We keep getting asked for a very small pneumatic semi-rotary drive: air in one port swings the shaft one way, air in the other swings it back. The customers are machine builders who put it inside their own handling units to turn small parts over or swing a light gripper. They need 180 degrees, with soft ends built in and end positions that repeat without play. Torque is 0.35 N m at 6 bar, counted before friction as this trade does. Supply is filtered air at 3.5 to 8 bar, at 0 to 60 °C. It should do 3 full cycles a second at 6 bar with a light load. Heavier loads go up to 0.0013 kg m² and can be slowed by the machine's own throttles. The shaft must take 20 N sideways and 10 N endways at its tip, or 1 kg hanging on the axis.

It has to drop into brackets they already have. That means three M3 threads at 120 degrees on a 29 mm circle, a 16 mm h8 centring boss 2 mm high, and a 5 mm g7 shaft reaching 16 mm past the mounting face, with 13 mm free for the lever and a flat leaving 4.5 mm. At the back, our sensor unit wants a 4 mm square shaft end, 6 mm long, and two opposite M3 threads on the same 29 mm circle. The air fittings are M3 and must come off the side. Keep the body within 42 mm across, 55 mm over the shaft ends and 80 g, because it often rides on another moving axis.

Plan on 5,000 a year at a middle price: it must be dependable, but nobody will pay for a showpiece. We're a precision turning and milling shop that also builds pneumatics. There's money for a handful of small tools, not big ones, and assembly is one person at a bench with a hand press.

## Design

## What the brief fixes

Torque times angle over pressure gives the air volume: 0.35 × π / 0.6 = 1.8 cm³ a stroke. That must fit in a 42 mm body, inside the bracket's screw circle.

Landing is the harder load. 0.0013 kg m² at 220 degrees a second (3.84 rad/s) carries 0.0013 × 3.84² / 2 = 0.01 J. I take that as the limit for every load. If the cushion gives half a degree at 0.35 N m, its rate is 40 N m/rad. At 8 bar the stop torque is then 0.47 + √(0.47² + 2 × 40 × 0.0096) = 1.5 N m. This sizes the stops, not the 0.35 N m.

## Turning air into swing

| Choice | Taken | Weighed against it | Why it loses |
|---|---|---|---|
| Drive | single vane | rack and pinion | a 4 mm pitch radius needs a 13.6 mm piston and 12.6 mm stroke; two strokes, two 5 mm piston heads and two 4 mm caps make 43 mm, before the pinion's own width |
| | | double vane | two vanes and two barriers cannot leave 180 degrees |
| Chamber | 21 bore × 14 long | 23 bore × 11.1 long | the joint's seal groove would reach radius 13.55; the screw countersinks begin at 13.15 |
| Barrier | separate insert | one piece with the housing | the bore could not be turned as a full circle |
| Stops | inside, on the barrier | lever and buffers outside | they need room at the rear, which the sensor takes |
| Bearings | ball | plain bushes | at 8 bar the air pushes the rotor sideways with 0.8 × 14 × 15.5 = 174 N; at a friction of 0.1 on a 3 mm radius that costs 52 N mm, 11% of the torque |

With a 10 mm hub the chamber gives 0.6 × 14 × (21² − 10²) / 8 = 358 N mm at 6 bar.

## Closing the chamber

Two housings meet at one flat face 14 mm behind the mounting face. A 34 mm skirt centres them and a 2.5 mm dowel clocks them. The skirt stops 0.1 mm short, so the screws close the joint at the bore and not at the rim. A 23 × 1 O-ring sits in a groove 0.8 deep, squeezed 20%.

At 8 bar the air parts the halves with 0.8 × π/4 × 25.1² = 396 N. Three M2.5 screws at 0.6 N m give about 1,200 N each. They lie in line with the mounting threads, so one circle serves both.

The bore is split, so both mouths open by 0.3 mm on the radius over 1 mm. This leads the seal lips in, and the lips follow the same outline.

## Sealing a square-cornered vane

Polyurethane is moulded over stiff nylon cores, so each seal and its carrier are one piece.

- **Vane:** two undercut lips, 0.4 thick and bent 0.2, run along both end walls and across the bore. Air presses them home, so they need little preload.
- **Hub ends:** a ring at each end, squeezed 0.18 of 1.18 mm, keeps air from the shaft.
- **Divider:** a bead squeezed 0.2 of 1.2 mm stands on the bore and end walls. Two lips bent 0.15 run on the bare hub.

Friction decides whether it starts at 3.5 bar, where the air gives 209 N mm. I estimate the drag at 270 N mm times the friction coefficient, so it should start up to about 0.75. Grease is essential, and this is to be tested.

## Stopping without play

The vane lands on two cushions, 3 × 11 mm, on the divider's flanks, touching half a degree early. At radius 7 the blow is 1,465 / 7 = 209 N. The blade is about 3.9 thick on average and 10.6 long. With a 2.4 mm lever to its root it bends at 209 × 2.4 × 6 / (10.6 × 3.9²) = 19 MPa. Even doubled for the corner at the root, that is 38 MPa.

Four curved tenons hold the divider round the axis, and a shoe behind each flank bears on the bore. Crush ribs on the tenons leave no play.

Four keys join vane and shaft, 0.05 wider than their keyways. Each has about 0.33 mm of flank height over 14 mm, at radius 2.7, and bears 30 MPa at 1.5 N m, besides the squeeze of its fit. Neither this nor the blade's 38 MPa is shown to last: fatigue and creep of damp PA6-GF30 at 60 °C have to be worked out.

## Shaft and bearings

The bearing centres are 22.5 mm apart. The front one takes 35 N from 20 N at the tip and 85 N from the air, 120 N together. Its static rating should be around 400 N, to be confirmed with the supplier.

The front bearing, 6 × 13 × 5, locates the shaft between a collar and the vane's neck. The rear one, 5 × 13 × 4, floats; its bore is smaller because its journal passes through the vane. Only the outer rings are pressed.

## Air path

Two M3 ports stand 20 degrees to each side of the top, in the rear housing. A 1.5 mm drilling leads from each to its side of the divider. Air then passes behind the divider's core through a 1 mm gap, 12 mm² against 1.8 mm² in the drilling. The only lines are two tubes; there is no cable.

## Pieces and how they are made

| Piece | Material | Process | What it asks of the shape |
|---|---|---|---|
| Housings | aluminium 6061-T6 | turned from bar, milled, drilled, tapped, anodised | round seats and bores |
| Shaft | stainless steel 303 | turned, milled, deburred, journals ground, passivated | wheel run-out at the collar |
| Vane and divider cores | PA6-GF30 | injection moulded | 0.6 degrees of draft, no parting line on the hub |
| Vane and divider seals | TPU | moulded over the cores | surfaces on which the tool can close |
| Bearings, O-ring, dowel, screws, circlip | – | bought | standard seats |

Die-cast housings would still need every seat, bore and thread machined, and they need the big tools that we are not buying. Four small moulds stay within the handful of tools allowed.

## Building it at the bench

1. Press a bearing into each housing by its outer ring, and the dowel into the front one.
2. Slide the shaft in from the front up to its collar.
3. Grease the chamber and lips. Lay the divider on the hub from the side, so its lips never cross a ring.
4. Lower both in. Press the vane home with the collar supported, then the divider with the mounting face supported. Whether a hand press has the force is still to be worked out.
5. Add the O-ring and rear housing. The dowel finds its hole before the lips enter.
6. Drive the screws evenly, fit the circlip, then test swing, starting pressure and leakage. For leakage, put 6 bar on each port in turn, let the vane reach its stop, and measure what that port still takes in with the other one open. This counts air lost at the joint and the shaft as well as air that crosses between the chambers.

The screws and circlip come off from the rear. The pressed divider and vane are best replaced rather than reused.

## Check against the brief

| Target | Verdict |
|---|---|
| 0.35 N m at 6 bar before friction | met, 0.358; an estimated 0.05 goes in seal friction |
| 180 degrees, soft ends | to be tested; 180 at 6 bar if the cushions sink half a degree there, and then about 179.6 at 3.5 bar |
| Ends repeat without play | to be tested; keys and tenons are interference fits |
| 3 cycles a second, light load | to be tested; the landing limit allows 0.00005 kg m² at 1,080 degrees a second, but less in use, as that speed leaves the valve no time |
| 0.0013 kg m² | to be tested, throttled to 220 degrees a second at landing; faster than that it is not allowed |
| 3.5 to 8 bar, 0 to 60 °C | to be tested, once the bearing seats are changed to hold at 60 °C |
| 20 N sideways | to be confirmed with the bearing supplier; 120 N against about 400 N |
| 10 N endways, 1 kg | open; the front seat can lose its grip hot and must change before the test |
| Bracket, lever, sensor and port sizes | met: 3 × M3 on 29, boss 16 h8 × 2, shaft 5 g7 × 16 with 16 − 2 − 1 = 13 free and 4.5 over the flat; square 4 × 6, 2 × M3 on 29; side ports M3; the lever's bore needs a broken edge to clear the 0.2 mm fillet at the collar |
| 42 across, 55 long | met, 37.4 and 50 |
| 80 g | met, about 70 g, of which the housings are about 19 cm³ × 2.7 = 51 g |
| Middle price | not costed; pieces, moulds and bench time have to be priced |
| Dependable | not shown; the buyer must name a life in cycles, to be proved by an endurance test |

Weak spots, all still open:

- **Landing speed:** payload and full speed do not go together, and the user's throttles protect the stops, except on the first stroke after venting, when there is no air to throttle. That needs a slow-start valve in the machine; the buyer has to be asked for it. A compact 1 kg load of 0.0004 kg m² may land at 390 degrees a second.
- **Hot bearing seats:** at 60 °C the aluminium outgrows the bearing by about 13 × 11 × 10⁻⁶ × 40 = 0.006 mm, and some seats will lose their grip. Collar and circlip still keep the bearings in. The seats need a retaining compound, or a tighter fit checked against the bearings' clearance.
- **Divider direction:** it also fits end for end, and then leaks between the chambers. At the joint its bead stands 0.3 − 0.2 = 0.1 mm clear of the bore, and the leakage test on every drive is there to catch that. The limit for that test is still to be set, from drives built both ways round. Tenons and slots must differ in length from end to end, so that it fits one way only.

One more, open until its warning is written:

- **Holding:** with both ports vented, only seal friction holds the load, and one that hangs off the axis can swing down onto a hand. The drive's manual, not yet written, must tell machine builders to guard the swing, and to have such a load propped or hanging at its lowest point before anyone reaches in; air shut in the chambers would leak past the lips and cannot replace the prop.

design.py (build123d, millimetres) builds the pieces and their assembly, and ends with product, the parts list, where each made piece names the folder of its shop programs. Its other words: bodies: what moves as one, the first standing still; joins: how the copies of a body hold; joints: a tree, each at 0 in the pose drawn; flexible: thin and springy; stops: copies that meet at the end of a range; order: each copy with the way it comes from, and how far; show: about six seconds of the product at work; stands: false if it is held, hung or bolted down; mounted: what a wall, door or bench holds; in_place: wound, tied or threaded where it sits; yearly: how many are made in a year; spec: the ratings, loads, sizes and flows of such a product; drives: what moves each axis; tools: tool points with their payload; tolerances: datums, sizes and fits that matter, by piece.

FILE: design.py
"""Pneumatic semi-rotary vane drive, size 8: double acting, 180 degrees, 0.35 N m at 6 bar.

Every piece has its Z along the shaft and its +Y toward the ports.
"""

import math

from build123d import *


# Ratings
SWING = 180
CUSHION_ANGLE = 0.5
RATED_BAR = 6
MOST_BAR = 8
RATED_TORQUE, PEAK_TORQUE = 0.35, 0.47
STROKES_A_SECOND = 6  # 3 Hz, out and back
AXIAL_LOAD, RADIAL_LOAD = 10, 20  # N, on the shaft
PAYLOAD_KG = 1  # hanging on the axis, from the axial load
LISTED_GRAMS = 68

# The stops. The machine's exhaust throttles set the landing speed: 220 degrees a second with the greatest inertia, the full 1080 up to 0.00005 kg m2
MOST_INERTIA = 0.0013
LANDING_SPEED = 220  # degrees a second
LANDING_ENERGY = MOST_INERTIA * math.radians(LANDING_SPEED) ** 2 / 2  # 0.01 J, the most that any load may bring
CUSHION_RATE = RATED_TORQUE / math.radians(CUSHION_ANGLE)
STOP_TORQUE = PEAK_TORQUE + math.sqrt(PEAK_TORQUE**2 + 2 * CUSHION_RATE * LANDING_ENERGY)  # 1.5 N m

# Both housings; Z runs from the outer face toward the joint
BODY_D = 37.4
FRONT_L = 12
REAR_L = 11
BODY_L = FRONT_L + REAR_L
EDGE = 0.2  # chamfer on outer edges
FINE_EDGE = 0.1  # chamfer at the seam, the collar and the mouths of threads
LEAD_IN = 0.3  # chamfer on the shaft ends, shaft holes, pilot, skirt, keys and tenons
BOSS_D = 16  # centring boss
BOSS_FIT = 0.02  # h8 once anodised
BOSS_H = 2
SEAT_FIT = 0.01  # N7: the bearing seats are this much under size
SEAT_LEAD = 0.5  # length of the cone that leads a bearing in
RELIEF_D = 11  # keeps the shoulder off the bearing's seal and inner ring
RELIEF_DEPTH = 0.4
SHAFT_HOLE_D = 8  # passes the vane's neck

# Vane chamber
BORE_D = 21
CHAMBER_L = 14
CHAMBER_R = 0.8  # corner between bore and end wall
FLARE, FLARE_L = 0.3, 1  # both mouths of the bore open at 17 degrees to lead the lips in; the lips follow this outline
FRONT_WALL = 5
REAR_WALL = BODY_L - FRONT_WALL - CHAMBER_L
CHAMBER_MID = FRONT_WALL + CHAMBER_L / 2

# Housing joint: one flat face from the bore out past the screws, centred by a skirt on the rear half and clocked by a dowel
PILOT_D = 34  # H7 in the skirt
PILOT_PLAY = 0.03
PILOT_L = 2
SEAM_GAP = 0.1  # the skirt stays clear, so that the screws close the joint at the bore
JOINT_Z = FRONT_L + PILOT_L
RING_D, CORD = 23, 1  # O-ring 23 x 1
GLAND_INSIDE_D, GLAND_OUTSIDE_D = 22.6, 25.1
GLAND_DEPTH = 0.8  # squeezes the cord by 20% and is filled to 79%
DOWEL_D, DOWEL_L = 2.5, 10  # ISO 8734, m6
DOWEL_R = 14.8  # opposite the ports
DOWEL_DEPTH = 4  # in the front half; the rest finds the rear half before lips, pilot and tenons do
DOWEL_LEAD, DOWEL_LEAD_ANGLE = 0.4, 15
DOWEL_FIT = 0.01  # reamed this much under size in the front half and over size in the rear
DOWEL_DRILL, DOWEL_END_PLAY, REAM_RUN_OUT = 2.3, 0.3, 0.6
DOWEL_REACH = DOWEL_L - DOWEL_DEPTH + DOWEL_END_PLAY

# Threads, ISO metric coarse
M3, M3_PITCH, M3_DRILL = 3, 0.5, 2.5
M25, M25_PITCH, M25_DRILL = 2.5, 0.45, 2.05
M3_SINK_D = M3 + 2 * FINE_EDGE  # the countersink clears the tap's crests
DRILL_POINT = 140
RUN_OUT = 1.2  # drilled depth beyond a blind thread

# Mounting threads and housing screws share three places on one circle
HOLE_CIRCLE_D = 29
HOLE_COUNT = 3
MOUNT_DEPTH = 5.5
SCREW_L = 12  # ISO 4762 M2.5 x 12
SCREW_HEAD_D, SCREW_HEAD_H, SCREW_KEY, SCREW_SOCKET = 4.5, 2.5, 2, 1.4
SCREW_HOLE_D = 2.7
NOTCH_W = 5  # the top screw's counterbore is open to the rim
NOTCH_DEPTH = 3
NOTCH_MOUTH = math.sqrt(BODY_D**2 - NOTCH_W**2) / 2 - EDGE
SENSOR_HOLE_COUNT = 2  # M3, for a sensor unit or a stop kit
SENSOR_DEPTH = 5

# Air ports, M3, radial
PORT_ANGLE = 20  # to each side of the top
PORT_Z = 5  # from the rear face
SPOT_D = 5.5
SPOT_DEPTH = 0.4
PORT_DEPTH = 4.5
AIRWAY_D = 1.5

# Ball bearings 686-2RS in front and 695-2RS behind, clearance C3: the outer rings are pressed, the inner rings slide on the shaft.
# The front one locates the shaft, its inner ring held between the collar and the vane's neck; the rear one floats.
BEARING_D = 13
BEARING_SEAL_D = 10.7
BEARING_EDGE = 0.15
SEAT_D = BEARING_D - SEAT_FIT
FRONT_BORE, FRONT_WIDTH = 6, 5
REAR_BORE, REAR_WIDTH = 5, 4
INNER_RING_WALL = 1.1
BALL_D, BALL_COUNT, BALL_PLAY = 2, 8, 0.02
CAGE_W, CAGE_H = 0.6, 0.8
BEARING_SEAL_T, BEARING_SEAL_SUNK = 0.5, 0.2

# Shaft; Z runs from the mounting face toward the rear
OVERALL_L = 50
OUTPUT_D = 5
OUTPUT_FIT = 0.01  # g7
OUTPUT_REACH = 16
OUTPUT_OVER_FLAT = 4.5
OUTPUT_FLAT_L = 10
COLLAR_D = 9
COLLAR_T = 1
ROOT_R = 0.2
UNDERCUT_W, UNDERCUT_DEPTH = 0.7, 0.1  # run-out for the grinding wheel
JOURNAL_FIT = 0.006  # g5: the journals are this much under size
JOURNAL_END = 2.5
SPLINE_D = 5.9
SPLINE_PLAY = 0.06  # the vane's drafted bore stands clear and is not stretched: four keys carry the torque
LAND_W, LAND_CRUSH = 0.4, 0.02  # crush ribs between the keys centre the hub; they are this much under the shaft's diameter
SPLINE_END = 19.5
KEYS = {0: 1.2, 90: 1.6, 180: 1.2, 270: 1.2}  # degrees from +X: width; the wide one times the blade to the output flat
KEY_FIT = 0.05  # the keys are this much wider than their keyways, so there is no backlash
KEYWAY_R, KEY_PLAY = 2.5, 0.05  # floor of the keyways, and the keys' play over it
KEY_START = 4
CONE_L = 0.8  # tapers that lead into the vane, the keyways and the front bearing
SQUARE, SQUARE_L = 4, 6  # rear end, for a sensor's magnet or a stop lever
CENTRE_D, CENTRE_ANGLE = 1.6, 60  # centre hole in the rear end
SHAFT_END = OVERALL_L - OUTPUT_REACH

# Circlip DIN 471 5 x 0.6
CLIP_T, CLIP_BACK, CLIP_LUG, CLIP_LUG_W, CLIP_HOLE, CLIP_GAP = 0.6, 1.1, 2.5, 1.7, 1, 0.8
CLIP_GROOVE_D, CLIP_GROOVE_W = 4.8, 0.7
CLIP_PLAY = 0.15  # leaves the rear bearing free; the clip only catches an overload that pulls on the shaft
CLIP_Z = BODY_L + BOSS_H + CLIP_PLAY + CLIP_T - CLIP_GROOVE_W  # where the groove begins

# Vane and divider; Z runs from the middle of the chamber
SEAM_Z = JOINT_Z - CHAMBER_MID
END_PLAY = 0.2  # between the rigid cores and the end walls
CORE_L = CHAMBER_L - 2 * END_PLAY
SKIN = 0.7
DRAFT = 0.6
SLOPE = math.tan(math.radians(DRAFT))
CORNER_R = 0.5  # of the moulded cores

# Sliding lips: thin and undercut, so that the air presses them home and they drag little without it
SQUEEZE = 0.2  # on metal
HUB_SQUEEZE = 0.15  # on the hub
LIP_T, LIP_L = 0.4, 1
HEEL_GAP = 0.3  # from the running face to the land between two lips
NOTCH_GAP, BACK_GAP = 0.6, 1.1  # from the running face to both sides of the undercut behind a lip
LIP_UNDERCUT = 0.6

# Vane
HUB_D, HUB_L = 10, 12  # bare and polished: the divider's lips run on it
NECK_D = 7.7
NECK_END = FRONT_WIDTH - BOSS_H - CHAMBER_MID  # stops on the front bearing's inner ring
RING_SQUEEZE = 0.18  # of the ring at each end of the hub, 15% of its height
RING_TIP, RING_HEEL = 0.2, 0.5  # width of its tip, and its gap to the wall at the neck
RING_LEAN = 0.1  # its outside leans in, and swells flush with the hub once squeezed
BLADE_T, BLADE_L, BLADE_R = 4, 10.6, 8.8
BLADE_ROOT_R = 1.2
VANE_T = BLADE_T + 2 * SKIN
VANE_LIPS = 5  # from tip to tip

# Divider
DIVIDER_LIPS = 3.4  # from tip to tip, along the hub
FRAME_W = 3  # the divider's seal
BEAD_W, BEAD_H = 0.5, 0.6  # its standing bead on the bore and end walls, squeezed by 17% of its bed
BED_L, BED_R = 12, 9.5  # the core under the bead
STRAP_L = 11  # carries the cushions
CUSHION_R, CUSHION_W = 7, 3  # wide and thin: they give about half a degree at 6 bar
CUSHION_Y = VANE_T / 2 - CUSHION_R * math.tan(math.radians(CUSHION_ANGLE))
FLANK_Y = 3.3  # under the cushions
STRAP_R = HUB_D / 2 + BACK_GAP
ARCH_R = STRAP_R + SKIN
ARCH_WALL = 1.5
POCKET_FROM, POCKET_TO = 13, 28  # air pockets under the ports, degrees from the top
SLOT_R, SLOT_ANGLE, SLOT_ARC = 8.25, 47, 16  # curved slots in the end walls take the divider's tenons
SLOT_W, SLOT_DEPTH = 2.2, 1.6
TENON_PLAY = 0.1  # between the ribs
RIB_W, RIB_CRUSH = 1, 0.08  # a crush rib at each end and each side of a tenon, this much over the slot's size, leaves the divider no play
PAD_D = 1.2  # two crush pads at each end stop the divider on the end walls, so that its bead is squeezed alike on both
SHOE_W, SHOE_FROM, SHOE_TO = 2, 40, 64  # a shoe behind each flank carries the vane's blow into the bore; degrees from the top

# Limits of the sizes that grip or seal: a band is [under, over] on the diameter as drawn, a place is plus or minus
SEAT_BAND = [-0.013, 0.005]  # 13 N7
BOSS_BAND, OUTPUT_BAND = [-0.007, 0.02], [-0.006, 0.006]  # 16 h8 and 5 g7
IN_LINE = 0.03  # bores and bearing seats to the pilot
WALL_PLACE, SHOULDER_PLACE, GLAND_PLACE = 0.02, 0.03, 0.03  # from the joint face
SLOT_BAND, SLOT_POSITION = [-0.02, 0.02], 0.04
KEYWAY_BAND, CLIP_PLACE = [-0.02, 0.02], 0.05
FINE_RA = 0.8  # under the lips and the bearings

VANE_TORQUE = RATED_BAR / 10 * CHAMBER_L * (BORE_D**2 - HUB_D**2) / 8  # 358 N mm
PAST = 1  # how far a cutting shape runs on beyond the piece
ON_BASE = (Align.CENTER, Align.CENTER, Align.MIN)


def polar(radius, from_top):
    """A point so many degrees from +Y, toward +X."""
    return radius * math.sin(math.radians(from_top)), radius * math.cos(math.radians(from_top))


def point_length(d, angle=DRILL_POINT):
    return d / 2 / math.tan(math.radians(angle / 2))


SCREW_PLACES = [polar(HOLE_CIRCLE_D / 2, k * 360 / HOLE_COUNT) for k in range(HOLE_COUNT)]
DOWEL_PLACE = (0, -DOWEL_R)
SENSOR_PLACES = [polar(HOLE_CIRCLE_D / 2, (k + 0.5) * 360 / SENSOR_HOLE_COUNT) for k in range(SENSOR_HOLE_COUNT)]


def port_plane(side):
    """A port's spot face in the rear housing, its normal pointing out."""
    return Plane((*polar(BODY_D / 2 - SPOT_DEPTH, side * PORT_ANGLE), PORT_Z), x_dir=(0, 0, 1), z_dir=(*polar(1, side * PORT_ANGLE), 0))


def turned(points):
    """A solid of revolution about Z, from the corners of its half section."""
    with BuildPart() as solid:
        with BuildSketch(Plane.XZ):
            with BuildLine():
                Polyline(points, close=True)
            make_face()
        revolve(axis=Axis.Z)
    return solid.part


def blind_thread(depth):
    """A countersunk M3 hole down from z = 0, with its run-out and drill point."""
    drilled = depth + RUN_OUT
    return turned([(0, 0), (M3_SINK_D / 2, 0), (M3 / 2, -FINE_EDGE), (M3 / 2, -depth), (M3_DRILL / 2, -depth),
                   (M3_DRILL / 2, -drilled), (0, -drilled - point_length(M3_DRILL))])


def dowel_hole(d, depth):
    """A reamed hole down from z = 0, with its lead-in, run-out and drill point."""
    drilled = depth + REAM_RUN_OUT
    return turned([(0, 0), (d / 2 + LEAD_IN, 0), (d / 2, -LEAD_IN), (d / 2, -depth), (DOWEL_DRILL / 2, -depth),
                   (DOWEL_DRILL / 2, -drilled), (0, -drilled - point_length(DOWEL_DRILL))])


def tenon_outlines(width, arc=SLOT_ARC):
    """The two curved slots or tenons that hold one end of the divider."""
    with BuildSketch() as outlines:
        SlotArc(Edge.make_three_point_arc(*(polar(SLOT_R, SLOT_ANGLE + k * arc / 2) for k in (-1, 0, 1))), width)
        mirror(about=Plane.YZ)
    return outlines.sketch


def housing_blank(length, wall, bearing_width, joint, mouth):
    """A turned half: boss, bearing seat, chamber, the divider's slots and the given corners of its joint face, which lies at z = mouth."""
    shoulder, boss, slots = bearing_width - BOSS_H, (BOSS_D - BOSS_FIT) / 2, tenon_outlines(SLOT_W)
    with BuildPart() as half:
        with BuildSketch(Plane.XZ) as section:
            with BuildLine():
                Polyline(
                    (SEAT_D / 2 + EDGE, -BOSS_H), (boss - EDGE, -BOSS_H), (boss, EDGE - BOSS_H), (boss, 0),
                    (BODY_D / 2 - EDGE, 0), (BODY_D / 2, EDGE), (BODY_D / 2, length - FINE_EDGE), (BODY_D / 2 - FINE_EDGE, length),
                    *joint, (BORE_D / 2 + FLARE, mouth), (BORE_D / 2, mouth - FLARE_L),
                    (BORE_D / 2, wall), (SHAFT_HOLE_D / 2 + LEAD_IN, wall), (SHAFT_HOLE_D / 2, wall - LEAD_IN),
                    (SHAFT_HOLE_D / 2, shoulder + RELIEF_DEPTH), (RELIEF_D / 2, shoulder + RELIEF_DEPTH), (RELIEF_D / 2, shoulder),
                    (SEAT_D / 2, shoulder), (SEAT_D / 2, SEAT_LEAD - BOSS_H),
                    close=True,
                )
            make_face()
            fillet(section.vertices().sort_by_distance((BORE_D / 2, wall, 0))[0], CHAMBER_R)
        revolve(axis=Axis.Z)
        with BuildSketch(Plane.XY.offset(wall)):
            add(slots)
        extrude(amount=-SLOT_DEPTH, mode=Mode.SUBTRACT)
        chamfer(half.edges(Select.LAST).group_by(Axis.Z)[-1], EDGE)
    return half.part


def make_front_housing():
    pilot_r = (PILOT_D - PILOT_PLAY) / 2
    pilot = [(pilot_r, FRONT_L), (pilot_r, JOINT_Z - LEAD_IN), (pilot_r - LEAD_IN, JOINT_Z)]
    blank, mounting_thread = housing_blank(FRONT_L, FRONT_WALL, FRONT_WIDTH, pilot, JOINT_Z), blind_thread(MOUNT_DEPTH)
    dowel_seat = dowel_hole(DOWEL_D - DOWEL_FIT, DOWEL_DEPTH)
    with BuildPart() as housing:
        add(blank)
        with BuildSketch(Plane.XY.offset(JOINT_Z)):  # O-ring groove
            Circle(GLAND_OUTSIDE_D / 2)
            Circle(GLAND_INSIDE_D / 2, mode=Mode.SUBTRACT)
        extrude(amount=-GLAND_DEPTH, mode=Mode.SUBTRACT)
        with Locations([Location(place, (180, 0, 0)) for place in SCREW_PLACES]):  # mounting face: 3 x M3 on PCD 29
            add(mounting_thread, mode=Mode.SUBTRACT)
        with Locations([(x, y, JOINT_Z) for x, y in SCREW_PLACES]):  # M2.5 for the housing screws
            CounterSinkHole(M25 / 2, M25 / 2 + FINE_EDGE, JOINT_Z - MOUNT_DEPTH, 90)
        with Locations((*DOWEL_PLACE, JOINT_Z)):
            add(dowel_seat, mode=Mode.SUBTRACT)
    return housing.part


def make_rear_housing():
    end, floor = REAR_L - SEAM_GAP, BODY_L - JOINT_Z
    skirt = [(PILOT_D / 2 + LEAD_IN, end), (PILOT_D / 2, end - LEAD_IN), (PILOT_D / 2, floor)]
    blank, dowel_seat = housing_blank(end, REAR_WALL, REAR_WIDTH, skirt, floor), dowel_hole(DOWEL_D + DOWEL_FIT, DOWEL_REACH)
    sensor_thread, port_thread = blind_thread(SENSOR_DEPTH), blind_thread(PORT_DEPTH)
    with BuildPart() as housing:
        add(blank)
        with Locations([Location(place, (180, 0, 0)) for place in SCREW_PLACES]):
            CounterBoreHole(SCREW_HOLE_D / 2, NOTCH_W / 2, NOTCH_DEPTH, REAR_L)
        with BuildSketch():  # notch in the rim, its two edges broken
            with BuildLine():
                Polyline((0, HOLE_CIRCLE_D / 2), (NOTCH_W / 2, HOLE_CIRCLE_D / 2), (NOTCH_W / 2, NOTCH_MOUTH),
                         (NOTCH_W / 2 + PAST, NOTCH_MOUTH + PAST), (0, NOTCH_MOUTH + PAST), close=True)
            make_face()
            mirror(about=Plane.YZ)
        extrude(amount=NOTCH_DEPTH, dir=(0, 0, 1), mode=Mode.SUBTRACT)
        with Locations([Location(place, (180, 0, 0)) for place in SENSOR_PLACES]):
            add(sensor_thread, mode=Mode.SUBTRACT)
        with Locations((*DOWEL_PLACE, floor)):
            add(dowel_seat, mode=Mode.SUBTRACT)
        with Locations(port_plane(-1), port_plane(1)):  # M3 air connections for fittings with a sealing ring
            Cylinder(SPOT_D / 2, 2 * SPOT_DEPTH, align=ON_BASE, mode=Mode.SUBTRACT)
            add(port_thread, mode=Mode.SUBTRACT)
            Hole(AIRWAY_D / 2, (BODY_D - BORE_D) / 2)
    return housing.part


def key_plane(angle, radius):
    """Square to a radius of the shaft, its Y along the shaft and its normal pointing out."""
    return Plane.YZ.rotated((0, 0, angle)).offset(radius)


def make_shaft():
    output, journal, seat, tail = (OUTPUT_D - OUTPUT_FIT) / 2, (FRONT_BORE - JOURNAL_FIT) / 2, SPLINE_D / 2, (REAR_BORE - JOURNAL_FIT) / 2
    collar_front, undercut = -BOSS_H - COLLAR_T, FRONT_BORE / 2 - UNDERCUT_DEPTH
    groove_end = CLIP_Z + CLIP_GROOVE_W
    with BuildPart() as shaft:
        with BuildSketch(Plane.XZ) as section:
            with BuildLine():
                Polyline(
                    (0, -OUTPUT_REACH), (output - LEAD_IN, -OUTPUT_REACH), (output, LEAD_IN - OUTPUT_REACH), (output, collar_front),
                    (COLLAR_D / 2 - FINE_EDGE, collar_front), (COLLAR_D / 2, collar_front + FINE_EDGE),
                    (COLLAR_D / 2, -BOSS_H - FINE_EDGE), (COLLAR_D / 2 - FINE_EDGE, -BOSS_H),
                    (undercut, -BOSS_H), (undercut, UNDERCUT_W - BOSS_H), (journal, UNDERCUT_W - BOSS_H),
                    (journal, JOURNAL_END), (seat, JOURNAL_END + CONE_L), (seat, SPLINE_END), (tail, SPLINE_END + CONE_L),
                    (tail, CLIP_Z), (CLIP_GROOVE_D / 2, CLIP_Z), (CLIP_GROOVE_D / 2, groove_end), (tail, groove_end),
                    (tail, SHAFT_END - LEAD_IN), (tail - LEAD_IN, SHAFT_END),
                    (CENTRE_D / 2, SHAFT_END), (0, SHAFT_END - point_length(CENTRE_D, CENTRE_ANGLE)),
                    close=True,
                )
            make_face()
            fillet(section.vertices().sort_by_distance((output, collar_front, 0))[0], ROOT_R)
        revolve(axis=Axis.Z)
        on_flat = (Align.MIN, Align.CENTER, Align.MIN)
        with Locations((0, 0, -OUTPUT_REACH)), PolarLocations(OUTPUT_OVER_FLAT - OUTPUT_D / 2, 1, start_angle=-90):  # output flat, on the vane's side
            Box(output, OUTPUT_D, OUTPUT_FLAT_L, align=on_flat, mode=Mode.SUBTRACT)
        for angle, width in KEYS.items():  # keyways for the vane
            with BuildSketch(key_plane(angle, KEYWAY_R)):
                SlotCenterPoint((0, (KEY_START + SPLINE_END + CONE_L) / 2), (0, KEY_START), width)
            extrude(amount=PAST, mode=Mode.SUBTRACT)
        with Locations((0, 0, SHAFT_END - SQUARE_L)), PolarLocations(SQUARE / 2, 4):
            Box(tail, REAR_BORE, SQUARE_L, align=on_flat, mode=Mode.SUBTRACT)
    return shaft.part


def hub_r(z):
    """The hub is drafted one way only, so that no parting line crosses it."""
    return HUB_D / 2 + z * SLOPE


def make_vane_core():
    bore, neck, rear, nose = (SPLINE_D + SPLINE_PLAY) / 2, NECK_D / 2, CORE_L / 2, KEY_START - CHAMBER_MID
    mouth = bore - NECK_END * SLOPE
    hub = turned([(mouth + FINE_EDGE, NECK_END), (neck - EDGE, NECK_END), (neck, NECK_END + EDGE), (neck, -HUB_L / 2), (hub_r(-HUB_L / 2), -HUB_L / 2),
                  (hub_r(HUB_L / 2), HUB_L / 2), (neck, HUB_L / 2), (neck, rear), (bore + rear * SLOPE, rear), (bore, 0), (mouth, NECK_END + LEAD_IN)])
    with BuildPart() as core:
        with BuildSketch(Plane.XY.offset(BLADE_L / 2)) as outline:
            Rectangle(BLADE_T, BORE_D, align=(Align.CENTER, Align.MAX))
            Circle(BLADE_R, mode=Mode.INTERSECT)
            Circle(hub_r(BLADE_L / 2))
            fillet(outline.vertices().group_by(Axis.Y)[1], BLADE_ROOT_R)
            fillet(outline.vertices().group_by(Axis.Y)[0], CORNER_R)
        extrude(amount=-BLADE_L)
        draft(core.faces().group_by(Axis.Z)[1], Plane.XY.offset(BLADE_L / 2), -DRAFT)
        Cylinder(neck, HUB_L, mode=Mode.SUBTRACT)
        add(hub)
        for angle, width in KEYS.items():  # keys, their noses tapered
            half = (width + KEY_FIT) / 2
            with BuildSketch(key_plane(angle, KEYWAY_R + KEY_PLAY)):
                Polygon((LEAD_IN - half, nose), (half - LEAD_IN, nose), (half, nose + CONE_L), (half, rear), (-half, rear), (-half, nose + CONE_L), align=None)
            extrude(amount=SKIN)
        with BuildSketch(Plane.XY.offset(rear)):  # crush ribs
            with PolarLocations(bore, len(KEYS), start_angle=180 / len(KEYS)):
                Rectangle(SKIN, LAND_W)
            Circle((SPLINE_D - LAND_CRUSH) / 2, mode=Mode.SUBTRACT)
        extrude(amount=-rear - HUB_L / 2)
    return core.part


def chamber_section(across, over):
    """The chamber's outline on the +Y side, at x = across, grown by over."""
    end = CHAMBER_L / 2 + over
    tip, crest = (math.sqrt((BORE_D / 2 + over + flare) ** 2 - across**2) for flare in (0, FLARE))
    with BuildSketch(Plane.YZ.offset(across)) as section:
        Polygon((0, -end), (tip, -end), (tip, SEAM_Z - FLARE_L), (crest, SEAM_Z), (tip, SEAM_Z + FLARE_L), (tip, end), (0, end), align=None)
        fillet([section.vertices().sort_by_distance((tip, z, 0))[0] for z in (-end, end)], CHAMBER_R + over)
    return section.sketch


def chamber_slab(rows):
    """A solid through the chamber's outlines at (across, over)."""
    sections = [chamber_section(*row) for row in rows]
    with BuildPart() as slab:
        loft(sections, ruled=True)
    return slab.part


def both_sides(rows):
    return [(-across, over) for across, over in reversed(rows)] + rows


def ring_outside(side):
    """Foot and tip of the ring at one end of the hub."""
    return (hub_r(side * HUB_L / 2), side * HUB_L / 2), (hub_r(side * CHAMBER_L / 2) - RING_LEAN, side * (CHAMBER_L / 2 + RING_SQUEEZE))


def ring(side):
    """It keeps the air from the shaft, and from passing round the end of the hub."""
    foot, (tip_r, tip_z) = ring_outside(side)
    return turned([(NECK_D / 2, side * HUB_L / 2), foot, (tip_r, tip_z), (tip_r - RING_TIP, tip_z), (NECK_D / 2, side * (CHAMBER_L / 2 - RING_HEEL))])


def make_vane_seal():  # 75 Shore A, drawn unsqueezed
    tip, wall = VANE_LIPS / 2, CHAMBER_L / 2
    lips = chamber_slab(both_sides([(tip - LIP_L, -HEEL_GAP), (tip, SQUEEZE)]))
    undercuts = [chamber_slab([(side * (tip - LIP_UNDERCUT), -NOTCH_GAP), (side * tip, SQUEEZE - LIP_T)]) for side in (-1, 1)]
    (front_foot, front_tip), (rear_foot, rear_tip) = ring_outside(-1), ring_outside(1)
    hub = turned([(0, -wall - PAST), (front_tip[0], -wall - PAST), front_tip, front_foot, rear_foot, rear_tip, (rear_tip[0], wall + PAST), (0, wall + PAST)])
    core, rings = make_vane_core(), [ring(-1), ring(1)]
    with BuildPart() as seal:
        add(lips, rotation=(0, 0, 180))
        add(undercuts, rotation=(0, 0, 180), mode=Mode.SUBTRACT)
        with BuildSketch():  # the skin closes round the blade and leaves the hub bare
            Rectangle(VANE_T, BORE_D, align=(Align.CENTER, Align.MAX))
            Circle(BORE_D / 2 - BACK_GAP, mode=Mode.INTERSECT)
        extrude(amount=wall - BACK_GAP, both=True)
        add(hub, mode=Mode.SUBTRACT)
        add(core, mode=Mode.SUBTRACT)
        add(rings)
    return seal.part


def arch(inner_r, outer_r, above):
    """The part of a ring that lies above a level."""
    with BuildSketch() as sketch:
        Circle(outer_r)
        Circle(inner_r, mode=Mode.SUBTRACT)
        with Locations((0, above)):
            Rectangle(BORE_D, BORE_D, align=(Align.CENTER, Align.MIN), mode=Mode.INTERSECT)
    return sketch.sketch


def make_divider_core():  # the air passes between its back and the bore to each flank
    body, backing, tenons = arch(ARCH_R, BED_R, FLANK_Y), arch(SLOT_R, BORE_D / 2, FLANK_Y), tenon_outlines(SLOT_W - TENON_PLAY)
    lengthwise, crests = tenon_outlines(RIB_W, 2 * SLOT_ARC), tenon_outlines(SLOT_W + RIB_CRUSH)
    with BuildSketch() as ribs:
        add(lengthwise)
        with Locations([Location(polar(SLOT_R, side * SLOT_ANGLE), -side * SLOT_ANGLE) for side in (-1, 1)]):
            Rectangle(RIB_W, 2 * SLOT_W)
        add(crests, mode=Mode.INTERSECT)
    with BuildSketch() as pockets:
        Polygon((0, 0), polar(BORE_D, POCKET_TO), polar(BORE_D, POCKET_FROM), align=None)
        Circle(ARCH_R + ARCH_WALL, mode=Mode.SUBTRACT)
        mirror(about=Plane.YZ)
    with BuildPart() as core:
        with BuildSketch() as outline:
            add(body)
            add(pockets.sketch, mode=Mode.SUBTRACT)
            fillet(outline.vertices(), CORNER_R)
        extrude(amount=CORE_L / 2)
        draft(core.faces().group_by(Axis.Z)[1], Plane.XY, DRAFT)
        with BuildSketch(Plane.XZ):  # bed for the seal
            with Locations((0, BED_L / 2)):
                RectangleRounded(FRAME_W, FRAME_W, CORNER_R, align=(Align.CENTER, Align.MIN))
        extrude(amount=BORE_D, both=True, mode=Mode.SUBTRACT)
        with BuildSketch(Plane.XY.offset(CORE_L / 2)):
            add(tenons)
        extrude(amount=SLOT_DEPTH)
        chamfer(core.edges().group_by(Axis.Z)[-1], LEAD_IN)
        with BuildSketch(Plane.XY.offset(CORE_L / 2)):  # the slots' chamfers lead the ribs in
            add(ribs.sketch)
        extrude(amount=SLOT_DEPTH - LEAD_IN)
        with BuildSketch(Plane.XY.offset(CORE_L / 2)):  # stop pads
            with Locations([polar(ARCH_R + ARCH_WALL / 2, side * (POCKET_FROM + POCKET_TO) / 2) for side in (-1, 1)]):
                Circle(PAD_D / 2)
        extrude(amount=END_PLAY)
        with BuildSketch() as shoes:  # the bore's mouth leads them in, and the air passes on both sides of them
            Polygon((0, 0), polar(BORE_D, SHOE_TO), polar(BORE_D, SHOE_FROM), align=None)
            mirror(about=Plane.YZ)
            add(backing, mode=Mode.INTERSECT)
            fillet(shoes.vertices(), CORNER_R)
        extrude(amount=SHOE_W / 2)
        mirror(about=Plane.XY)
    return core.part


def make_divider_seal():  # 85 Shore A, drawn unsqueezed
    tip, shoulder, length = DIVIDER_LIPS / 2, SQUEEZE - BEAD_H, CHAMBER_L + 2 * SQUEEZE
    frame = chamber_slab(both_sides([(BEAD_W / 2, SQUEEZE), (BEAD_W / 2 + BEAD_H, shoulder), (FRAME_W / 2, shoulder)]))
    lips = both_sides([(tip - LIP_L, -HEEL_GAP), (tip, HUB_SQUEEZE), (tip, HUB_SQUEEZE - LIP_T),
                       (tip - LIP_UNDERCUT, -NOTCH_GAP), (tip - LIP_UNDERCUT, -BACK_GAP - SKIN / 2)])
    strap, core = arch(STRAP_R, ARCH_R + SKIN, CUSHION_Y + EDGE), make_divider_core()
    with BuildPart() as seal:
        add(frame)
        Cylinder(STRAP_R, 2 * length, mode=Mode.SUBTRACT)
        for z in (-length / 2, length / 2):  # two lips, which follow the hub's draft
            with BuildSketch(Plane.XY.offset(z)):
                Polygon([polar(hub_r(z) - over, math.degrees(2 * along / HUB_D)) for along, over in lips], align=None)
        loft(ruled=True)
        with BuildSketch():
            with Locations((CUSHION_R, CUSHION_Y)):  # end cushion
                RectangleRounded(CUSHION_W, FLANK_Y + CORNER_R - CUSHION_Y, EDGE, align=(Align.CENTER, Align.MIN))
            mirror(about=Plane.YZ)
            add(strap)
        extrude(amount=STRAP_L / 2, both=True)
        add(core, mode=Mode.SUBTRACT)
    return seal.part


def ball_circle(bore):
    return (bore + BEARING_D) / 4


def bearing_ring(inside, outside, bore, width):
    with BuildPart() as ring:
        with BuildSketch(Plane.XZ) as section:
            with Locations((inside / 2, 0)):
                Rectangle((outside - inside) / 2, width, align=Align.MIN)
            chamfer(section.vertices().group_by(Axis.X)[0 if inside == bore else -1], BEARING_EDGE)
            if outside == BEARING_D:  # the edge beside the seal is broken too
                chamfer(section.vertices().group_by(Axis.X)[0], FINE_EDGE)
            with Locations((ball_circle(bore), width / 2)):
                Circle((BALL_D + BALL_PLAY) / 2, mode=Mode.SUBTRACT)
        revolve(axis=Axis.Z)
    return ring.part


def make_bearing_outer_ring(bore, width):
    return bearing_ring(BEARING_SEAL_D, BEARING_D, bore, width)


def make_bearing_inner_ring(bore, width):
    return bearing_ring(bore, bore + 2 * INNER_RING_WALL, bore, width)


def make_bearing_balls(bore):
    with BuildPart() as balls:
        Cylinder(ball_circle(bore) + CAGE_W / 2, CAGE_H)
        Cylinder(ball_circle(bore) - CAGE_W / 2, CAGE_H, mode=Mode.SUBTRACT)
        with PolarLocations(ball_circle(bore), BALL_COUNT):
            Sphere(BALL_D / 2)
    return balls.part


def make_bearing_seal(bore):
    with BuildPart() as seal:
        Cylinder(BEARING_SEAL_D / 2, BEARING_SEAL_T, align=ON_BASE)
        Hole(bore / 2 + INNER_RING_WALL)
    return seal.part


def make_o_ring():
    with BuildPart() as ring:
        Torus((RING_D + CORD) / 2, CORD / 2)
    return ring.part


def make_dowel():
    with BuildPart() as pin:
        Cylinder(DOWEL_D / 2, DOWEL_L, align=ON_BASE)
        chamfer(pin.edges().sort_by(Axis.Z)[0], DOWEL_LEAD, angle=DOWEL_LEAD_ANGLE, reference=pin.faces().filter_by(GeomType.CYLINDER)[0])
        fillet(pin.edges().sort_by(Axis.Z)[-1], EDGE)
    return pin.part


def make_housing_screw():
    with BuildPart() as screw:
        Cylinder(SCREW_HEAD_D / 2, SCREW_HEAD_H, align=ON_BASE)
        Cylinder(M25 / 2, SCREW_L, align=(Align.CENTER, Align.CENTER, Align.MAX))
        chamfer(screw.edges().sort_by(Axis.Z)[-1], EDGE)
        chamfer(screw.edges().sort_by(Axis.Z)[0], LEAD_IN)
        with BuildSketch(Plane.XY.offset(SCREW_HEAD_H)):
            RegularPolygon(SCREW_KEY / 2, 6, major_radius=False)
        extrude(amount=-SCREW_SOCKET, mode=Mode.SUBTRACT)
    return screw.part


def make_circlip():
    inner, across = CLIP_GROOVE_D / 2, (CLIP_GAP + CLIP_LUG_W) / 2
    down = math.sqrt((inner + CLIP_LUG - CLIP_HOLE) ** 2 - across**2)
    with BuildPart() as clip:
        with BuildSketch() as flat:
            with Locations((0, 0.2 * CLIP_BACK)):  # the ring thins toward its lugs
                Circle(inner + 0.8 * CLIP_BACK)
            with Locations((-across, -0.6 * inner), (across, -0.6 * inner)):
                Rectangle(CLIP_LUG_W, inner + CLIP_LUG, align=(Align.CENTER, Align.MAX))
            Circle(inner + CLIP_LUG, mode=Mode.INTERSECT)
            Circle(inner, mode=Mode.SUBTRACT)
            Rectangle(CLIP_GAP, inner + 2 * CLIP_LUG, align=(Align.CENTER, Align.MAX), mode=Mode.SUBTRACT)
            fillet(flat.vertices(), 0.15 * CLIP_BACK)
            with Locations((-across, -down), (across, -down)):  # for the pliers
                Circle(CLIP_HOLE / 2, mode=Mode.SUBTRACT)
        extrude(amount=CLIP_T)
    return clip.part


def station(y):
    """On the shaft's axis, y behind the mounting face, with Z toward the rear."""
    return Location((0, y, BODY_D / 2), (90, 180, 0))


def seal_stations(start, width):
    return [station(start + BEARING_SEAL_SUNK), station(start + width - BEARING_SEAL_SUNK - BEARING_SEAL_T)]


REAR_FACE = Location((0, BODY_L, BODY_D / 2), (90, 0, 0))
FRONT_BEARING_Y, REAR_BEARING_Y = -BOSS_H, BODY_L + BOSS_H - REAR_WIDTH

if __name__ == "__main__":
    front_seal, rear_seal, screw = make_bearing_seal(FRONT_BORE), make_bearing_seal(REAR_BORE), make_housing_screw()
    assembly = Compound(children=[
        station(0) * make_front_housing(),  # Front housing-1
        REAR_FACE * make_rear_housing(),  # Rear housing-1
        station(0) * make_shaft(),  # Shaft-1
        station(CHAMBER_MID) * make_vane_core(),  # Vane core-1
        station(CHAMBER_MID) * make_vane_seal(),  # Vane seal-1
        station(CHAMBER_MID) * make_divider_core(),  # Divider core-1
        station(CHAMBER_MID) * make_divider_seal(),  # Divider seal-1
        station(FRONT_BEARING_Y) * make_bearing_outer_ring(FRONT_BORE, FRONT_WIDTH),  # Front bearing outer ring-1
        station(FRONT_BEARING_Y) * make_bearing_inner_ring(FRONT_BORE, FRONT_WIDTH),  # Front bearing inner ring-1
        station(FRONT_BEARING_Y + FRONT_WIDTH / 2) * make_bearing_balls(FRONT_BORE),  # Front bearing balls-1
        *[place * front_seal for place in seal_stations(FRONT_BEARING_Y, FRONT_WIDTH)],  # Front bearing seal
        station(REAR_BEARING_Y) * make_bearing_outer_ring(REAR_BORE, REAR_WIDTH),  # Rear bearing outer ring-1
        station(REAR_BEARING_Y) * make_bearing_inner_ring(REAR_BORE, REAR_WIDTH),  # Rear bearing inner ring-1
        station(REAR_BEARING_Y + REAR_WIDTH / 2) * make_bearing_balls(REAR_BORE),  # Rear bearing balls-1
        *[place * rear_seal for place in seal_stations(REAR_BEARING_Y, REAR_WIDTH)],  # Rear bearing seal
        station(JOINT_Z - GLAND_DEPTH / 2) * make_o_ring(),  # Joint O-ring-1
        station(JOINT_Z - DOWEL_DEPTH) * Pos(DOWEL_PLACE) * make_dowel(),  # Dowel-1
        *[station(BODY_L - NOTCH_DEPTH) * Pos(place) * screw for place in SCREW_PLACES],  # Housing screw
        station(CLIP_Z) * make_circlip(),  # Circlip-1
    ])


def thread(d, pitch, start, end):
    return {"male": False, "d": d, "pitch": pitch, "from": list(start), "to": list(end)}


def bearing_pieces(end, name, grams):
    steel, rubber = {"material": "bearing steel", "finish": "bright chrome steel"}, {"material": "rubber NBR", "finish": "black rubber"}
    parts = {"outer ring": steel, "inner ring": steel, "balls": steel, "seal": rubber}
    return {f"{end} bearing {part}": {"bought": name, **stuff, "grams": weight} for (part, stuff), weight in zip(parts.items(), grams)}


def bearing_copies(end):
    return [f"{end} bearing {part}" for part in ("outer ring-1", "inner ring-1", "balls-1", "seal-1", "seal-2")]


def on_drive(radius, from_top, y):
    x, up = polar(radius, from_top)
    return [x, y, BODY_D / 2 + up]


def housing_limits(wall, bearing_width):
    """What both halves hold closely: bearing seat and shoulder, bore, end wall and the ends of the divider's slots."""
    shoulder = bearing_width - BOSS_H
    slot_ends = [polar(SLOT_R, side * SLOT_ANGLE + end * SLOT_ARC / 2) for side in (-1, 1) for end in (-1, 1)]
    return [{"at": [SEAT_D / 2, 0, shoulder / 2], "size": SEAT_BAND, "position": IN_LINE, "ra": FINE_RA},
            {"at": [(SEAT_D + RELIEF_D) / 4, 0, shoulder], "place": SHOULDER_PLACE},
            {"at": [0, -BORE_D / 2, wall + 2 * CHAMBER_R], "size": "H8", "position": IN_LINE, "ra": FINE_RA},
            {"at": [0, -SLOT_R, wall], "place": WALL_PLACE, "ra": FINE_RA},
            *[{"at": [x, y, wall - SLOT_DEPTH / 2], "d": SLOT_W, "size": SLOT_BAND, "position": SLOT_POSITION} for x, y in slot_ends]]


def keyway_limits():
    """Each keyway's width, given at its round end, which one pass cuts with both flanks."""
    return [{"at": list(key_plane(angle, KEYWAY_R + EDGE).from_local_coords((0, KEY_START))), "d": width, "size": KEYWAY_BAND} for angle, width in KEYS.items()]


FORWARD, REARWARD = [0, -1, 0], [0, 1, 0]
SHAFT_TIP = on_drive(0, 0, -OUTPUT_REACH)

# Supply: filtered air at 3.5 to 8 bar from the machine's 5/2 valve, one M3 port for each chamber. The drive has no electrics.
product = {
    "name": "Pneumatic semi-rotary vane drive, size 8, 180 degrees",
    "yearly": 5000,
    "pieces": {
        "Front housing": {"folder": "front_housing", "material": "aluminium 6061-T6", "finish": "anodised aluminium",
                          "threads": [thread(M3, M3_PITCH, (x, y, 0), (x, y, MOUNT_DEPTH)) for x, y in SCREW_PLACES]
                          + [thread(M25, M25_PITCH, (x, y, JOINT_Z), (x, y, MOUNT_DEPTH + RUN_OUT)) for x, y in SCREW_PLACES]},
        "Rear housing": {"folder": "rear_housing", "material": "aluminium 6061-T6", "finish": "anodised aluminium",
                         "threads": [thread(M3, M3_PITCH, (x, y, 0), (x, y, SENSOR_DEPTH)) for x, y in SENSOR_PLACES]
                         + [thread(M3, M3_PITCH, port_plane(side).origin, port_plane(side).offset(-PORT_DEPTH).origin) for side in (-1, 1)]},
        "Shaft": {"folder": "shaft", "material": "stainless steel 303", "finish": "stainless steel"},
        "Vane core": {"folder": "vane_core", "material": "PA6-GF30", "finish": "black plastic"},
        "Vane seal": {"folder": "vane_seal", "material": "TPU", "finish": "#d9a441 plastic"},
        "Divider core": {"folder": "divider_core", "material": "PA6-GF30", "finish": "black plastic"},
        "Divider seal": {"folder": "divider_seal", "material": "TPU", "finish": "#d9a441 plastic"},
        **bearing_pieces("Front", "sealed ball bearing 686-2RS C3, 6 x 13 x 5", (1.5, 0.85, 0.3, 0.03)),
        **bearing_pieces("Rear", "sealed ball bearing 695-2RS C3, 5 x 13 x 4", (1.3, 0.65, 0.3, 0.03)),
        "Joint O-ring": {"bought": "ORING 23x1", "material": "TPU", "finish": "black rubber"},
        "Dowel": {"bought": "hardened dowel pin 2.5 m6 x 10, steel, ISO 8734", "material": "hardened steel, 60 HRC", "finish": "ground steel", "grams": 0.39},
        "Housing screw": {"bought": "ISO4762 M2.5x12", "finish": "blackened steel"},
        "Circlip": {"bought": "shaft circlip DIN 471 5 x 0.6, groove 4.8 x 0.7", "material": "spring steel", "finish": "blackened spring steel", "grams": 0.09, "flexible": True},
    },
    "tolerances": {
        "Front housing": {"features": [*housing_limits(FRONT_WALL, FRONT_WIDTH),
                                       {"at": [(RING_D + CORD) / 2, 0, JOINT_Z - GLAND_DEPTH], "place": GLAND_PLACE},
                                       {"at": [(BOSS_D - BOSS_FIT) / 2, 0, -BOSS_H / 2], "size": BOSS_BAND}]},
        "Rear housing": {"features": housing_limits(REAR_WALL, REAR_WIDTH)},
        "Shaft": {"features": [*keyway_limits(),
                               {"at": [(CLIP_GROOVE_D + REAR_BORE) / 4, 0, CLIP_Z + CLIP_GROOVE_W], "place": CLIP_PLACE},
                               {"at": [0, (OUTPUT_D - OUTPUT_FIT) / 2, -OUTPUT_REACH / 2], "size": OUTPUT_BAND}]},
    },
    # The balls and their cages roll round at about 0.4 of the shaft's speed; they are left out of the rotor's list
    "bodies": {
        "housing": ["Front housing-1", "Rear housing-1"],
        "rotor": ["Shaft-1", "Vane core-1", "Vane seal-1", "Front bearing inner ring-1", "Rear bearing inner ring-1", "Circlip-1"],
    },
    "joins": [
        ["Front bearing outer ring-1", "Front housing-1", "press"],
        ["Rear bearing outer ring-1", "Rear housing-1", "press"],
        ["Dowel-1", "Front housing-1", "press"],
        ["Vane core-1", "Shaft-1", "press"],  # on the ribs and the flanks of the keys
        ["Divider core-1", "Front housing-1", "press"],  # on the tenons' ribs
        ["Divider core-1", "Rear housing-1", "press"],
        ["Vane seal-1", "Vane core-1", "overmould"],
        ["Divider seal-1", "Divider core-1", "overmould"],
        ["Circlip-1", "Shaft-1", "snap"],
    ],
    "joints": [{"name": "swing", "type": "hinge", "on": "housing", "moves": "rotor", "at": on_drive(0, 0, 0), "axis": FORWARD, "range": [-SWING / 2, SWING / 2]}],
    "stops": [{"joint": "swing", "at": side * SWING / 2, "between": ["Vane seal-1", "Divider seal-1"]} for side in (-1, 1)],
    "drives": [{"joint": "swing", "by": ["Front housing-1", "Vane core-1"], "rated": RATED_TORQUE, "peak": PEAK_TORQUE, "speed": SWING * STROKES_A_SECOND, "brake": False}],
    "tools": [{"on": "Shaft-1", "at": SHAFT_TIP, "payload_kg": PAYLOAD_KG}],
    "order": [
        {"put": ["Front housing-1"]},
        {"put": bearing_copies("Front"), "from": FORWARD, "travel": 10},  # pressed by its outer ring
        {"put": ["Dowel-1"], "from": REARWARD, "travel": 10},
        {"put": ["Shaft-1"], "from": FORWARD, "travel": 40},  # slides in, with no force on the balls
        {"group": "vane", "steps": [{"put": ["Vane core-1"]}, {"put": ["Vane seal-1"], "in_place": "poured"}]},
        {"group": "divider", "steps": [{"put": ["Divider core-1"]}, {"put": ["Divider seal-1"], "in_place": "poured"}]},
        # The chamber and the lips are greased for life; the grease is no piece
        # The divider is laid on the hub from the side, so that its lips never pass a ring. One gripper lowers both;
        # the vane is pressed home with the collar on the anvil, then the divider up to its pads with the mounting face on it.
        {"group": "vane and divider", "steps": [{"put": ["@vane"]}, {"put": ["@divider"], "from": [0, 0, 1], "travel": 12}]},
        {"put": ["@vane and divider"], "from": REARWARD, "travel": 36},
        {"put": ["Joint O-ring-1"], "from": REARWARD, "travel": 48},
        {"group": "rear half", "steps": [{"put": ["Rear housing-1"]}, {"put": bearing_copies("Rear"), "from": REARWARD, "travel": 15}]},
        {"put": ["@rear half"], "from": REARWARD, "travel": 64},  # slides on the shaft and the dowel; the screws draw it onto the tenons' ribs
        {"put": [f"Housing screw-{k + 1}" for k in range(HOLE_COUNT)], "from": REARWARD, "travel": 94},
        {"put": ["Circlip-1"], "from": REARWARD, "travel": 94},
    ],
    "show": [{"move": {"swing": angle}, "seconds": seconds} for angle, seconds in ((SWING / 2, 0.8), (-SWING / 2, 1.4), (SWING / 2, 1.4), (-SWING / 2, 1.4), (0, 1))],
    "stands": False,
    "mounted": ["Front housing-1"],
    "spec": {
        "size": [BODY_D, OVERALL_L, BODY_D],
        "grams": LISTED_GRAMS,
        "mates": [["Front housing-1", "PCD 29"], ["Rear housing-1", "M3"]],
        "work": [{"drive": "swing", "by": "fluid", "out": "swing", "travel": SWING, "newtons": 1000 * RATED_TORQUE, "rated": VANE_TORQUE}],
        "loads": [{"on": "Shaft-1", "newtons": RADIAL_LOAD, "way": [0, 0, -1], "at": SHAFT_TIP},
                  {"on": "Shaft-1", "newtons": AXIAL_LOAD, "way": FORWARD, "at": SHAFT_TIP},
                  {"joint": "swing", "newton_metres": STOP_TORQUE},
                  {"in": "Front housing-1", "bar": MOST_BAR}, {"in": "Rear housing-1", "bar": MOST_BAR}],
        # Each port feeds its own side of the vane, and the vane shuts off what lies beyond it.
        "flows": [{"of": "air", "bar": MOST_BAR, "in": on_drive(BODY_D / 2 - 1, side * PORT_ANGLE, BODY_L - PORT_Z),
                   "out": on_drive(CUSHION_R, side * (180 - SWING / 4), CHAMBER_MID),
                   "open": {"swing": 0}, "shut": {"swing": side * SWING / 2}, "bore": 1} for side in (-1, 1)],
    },
}
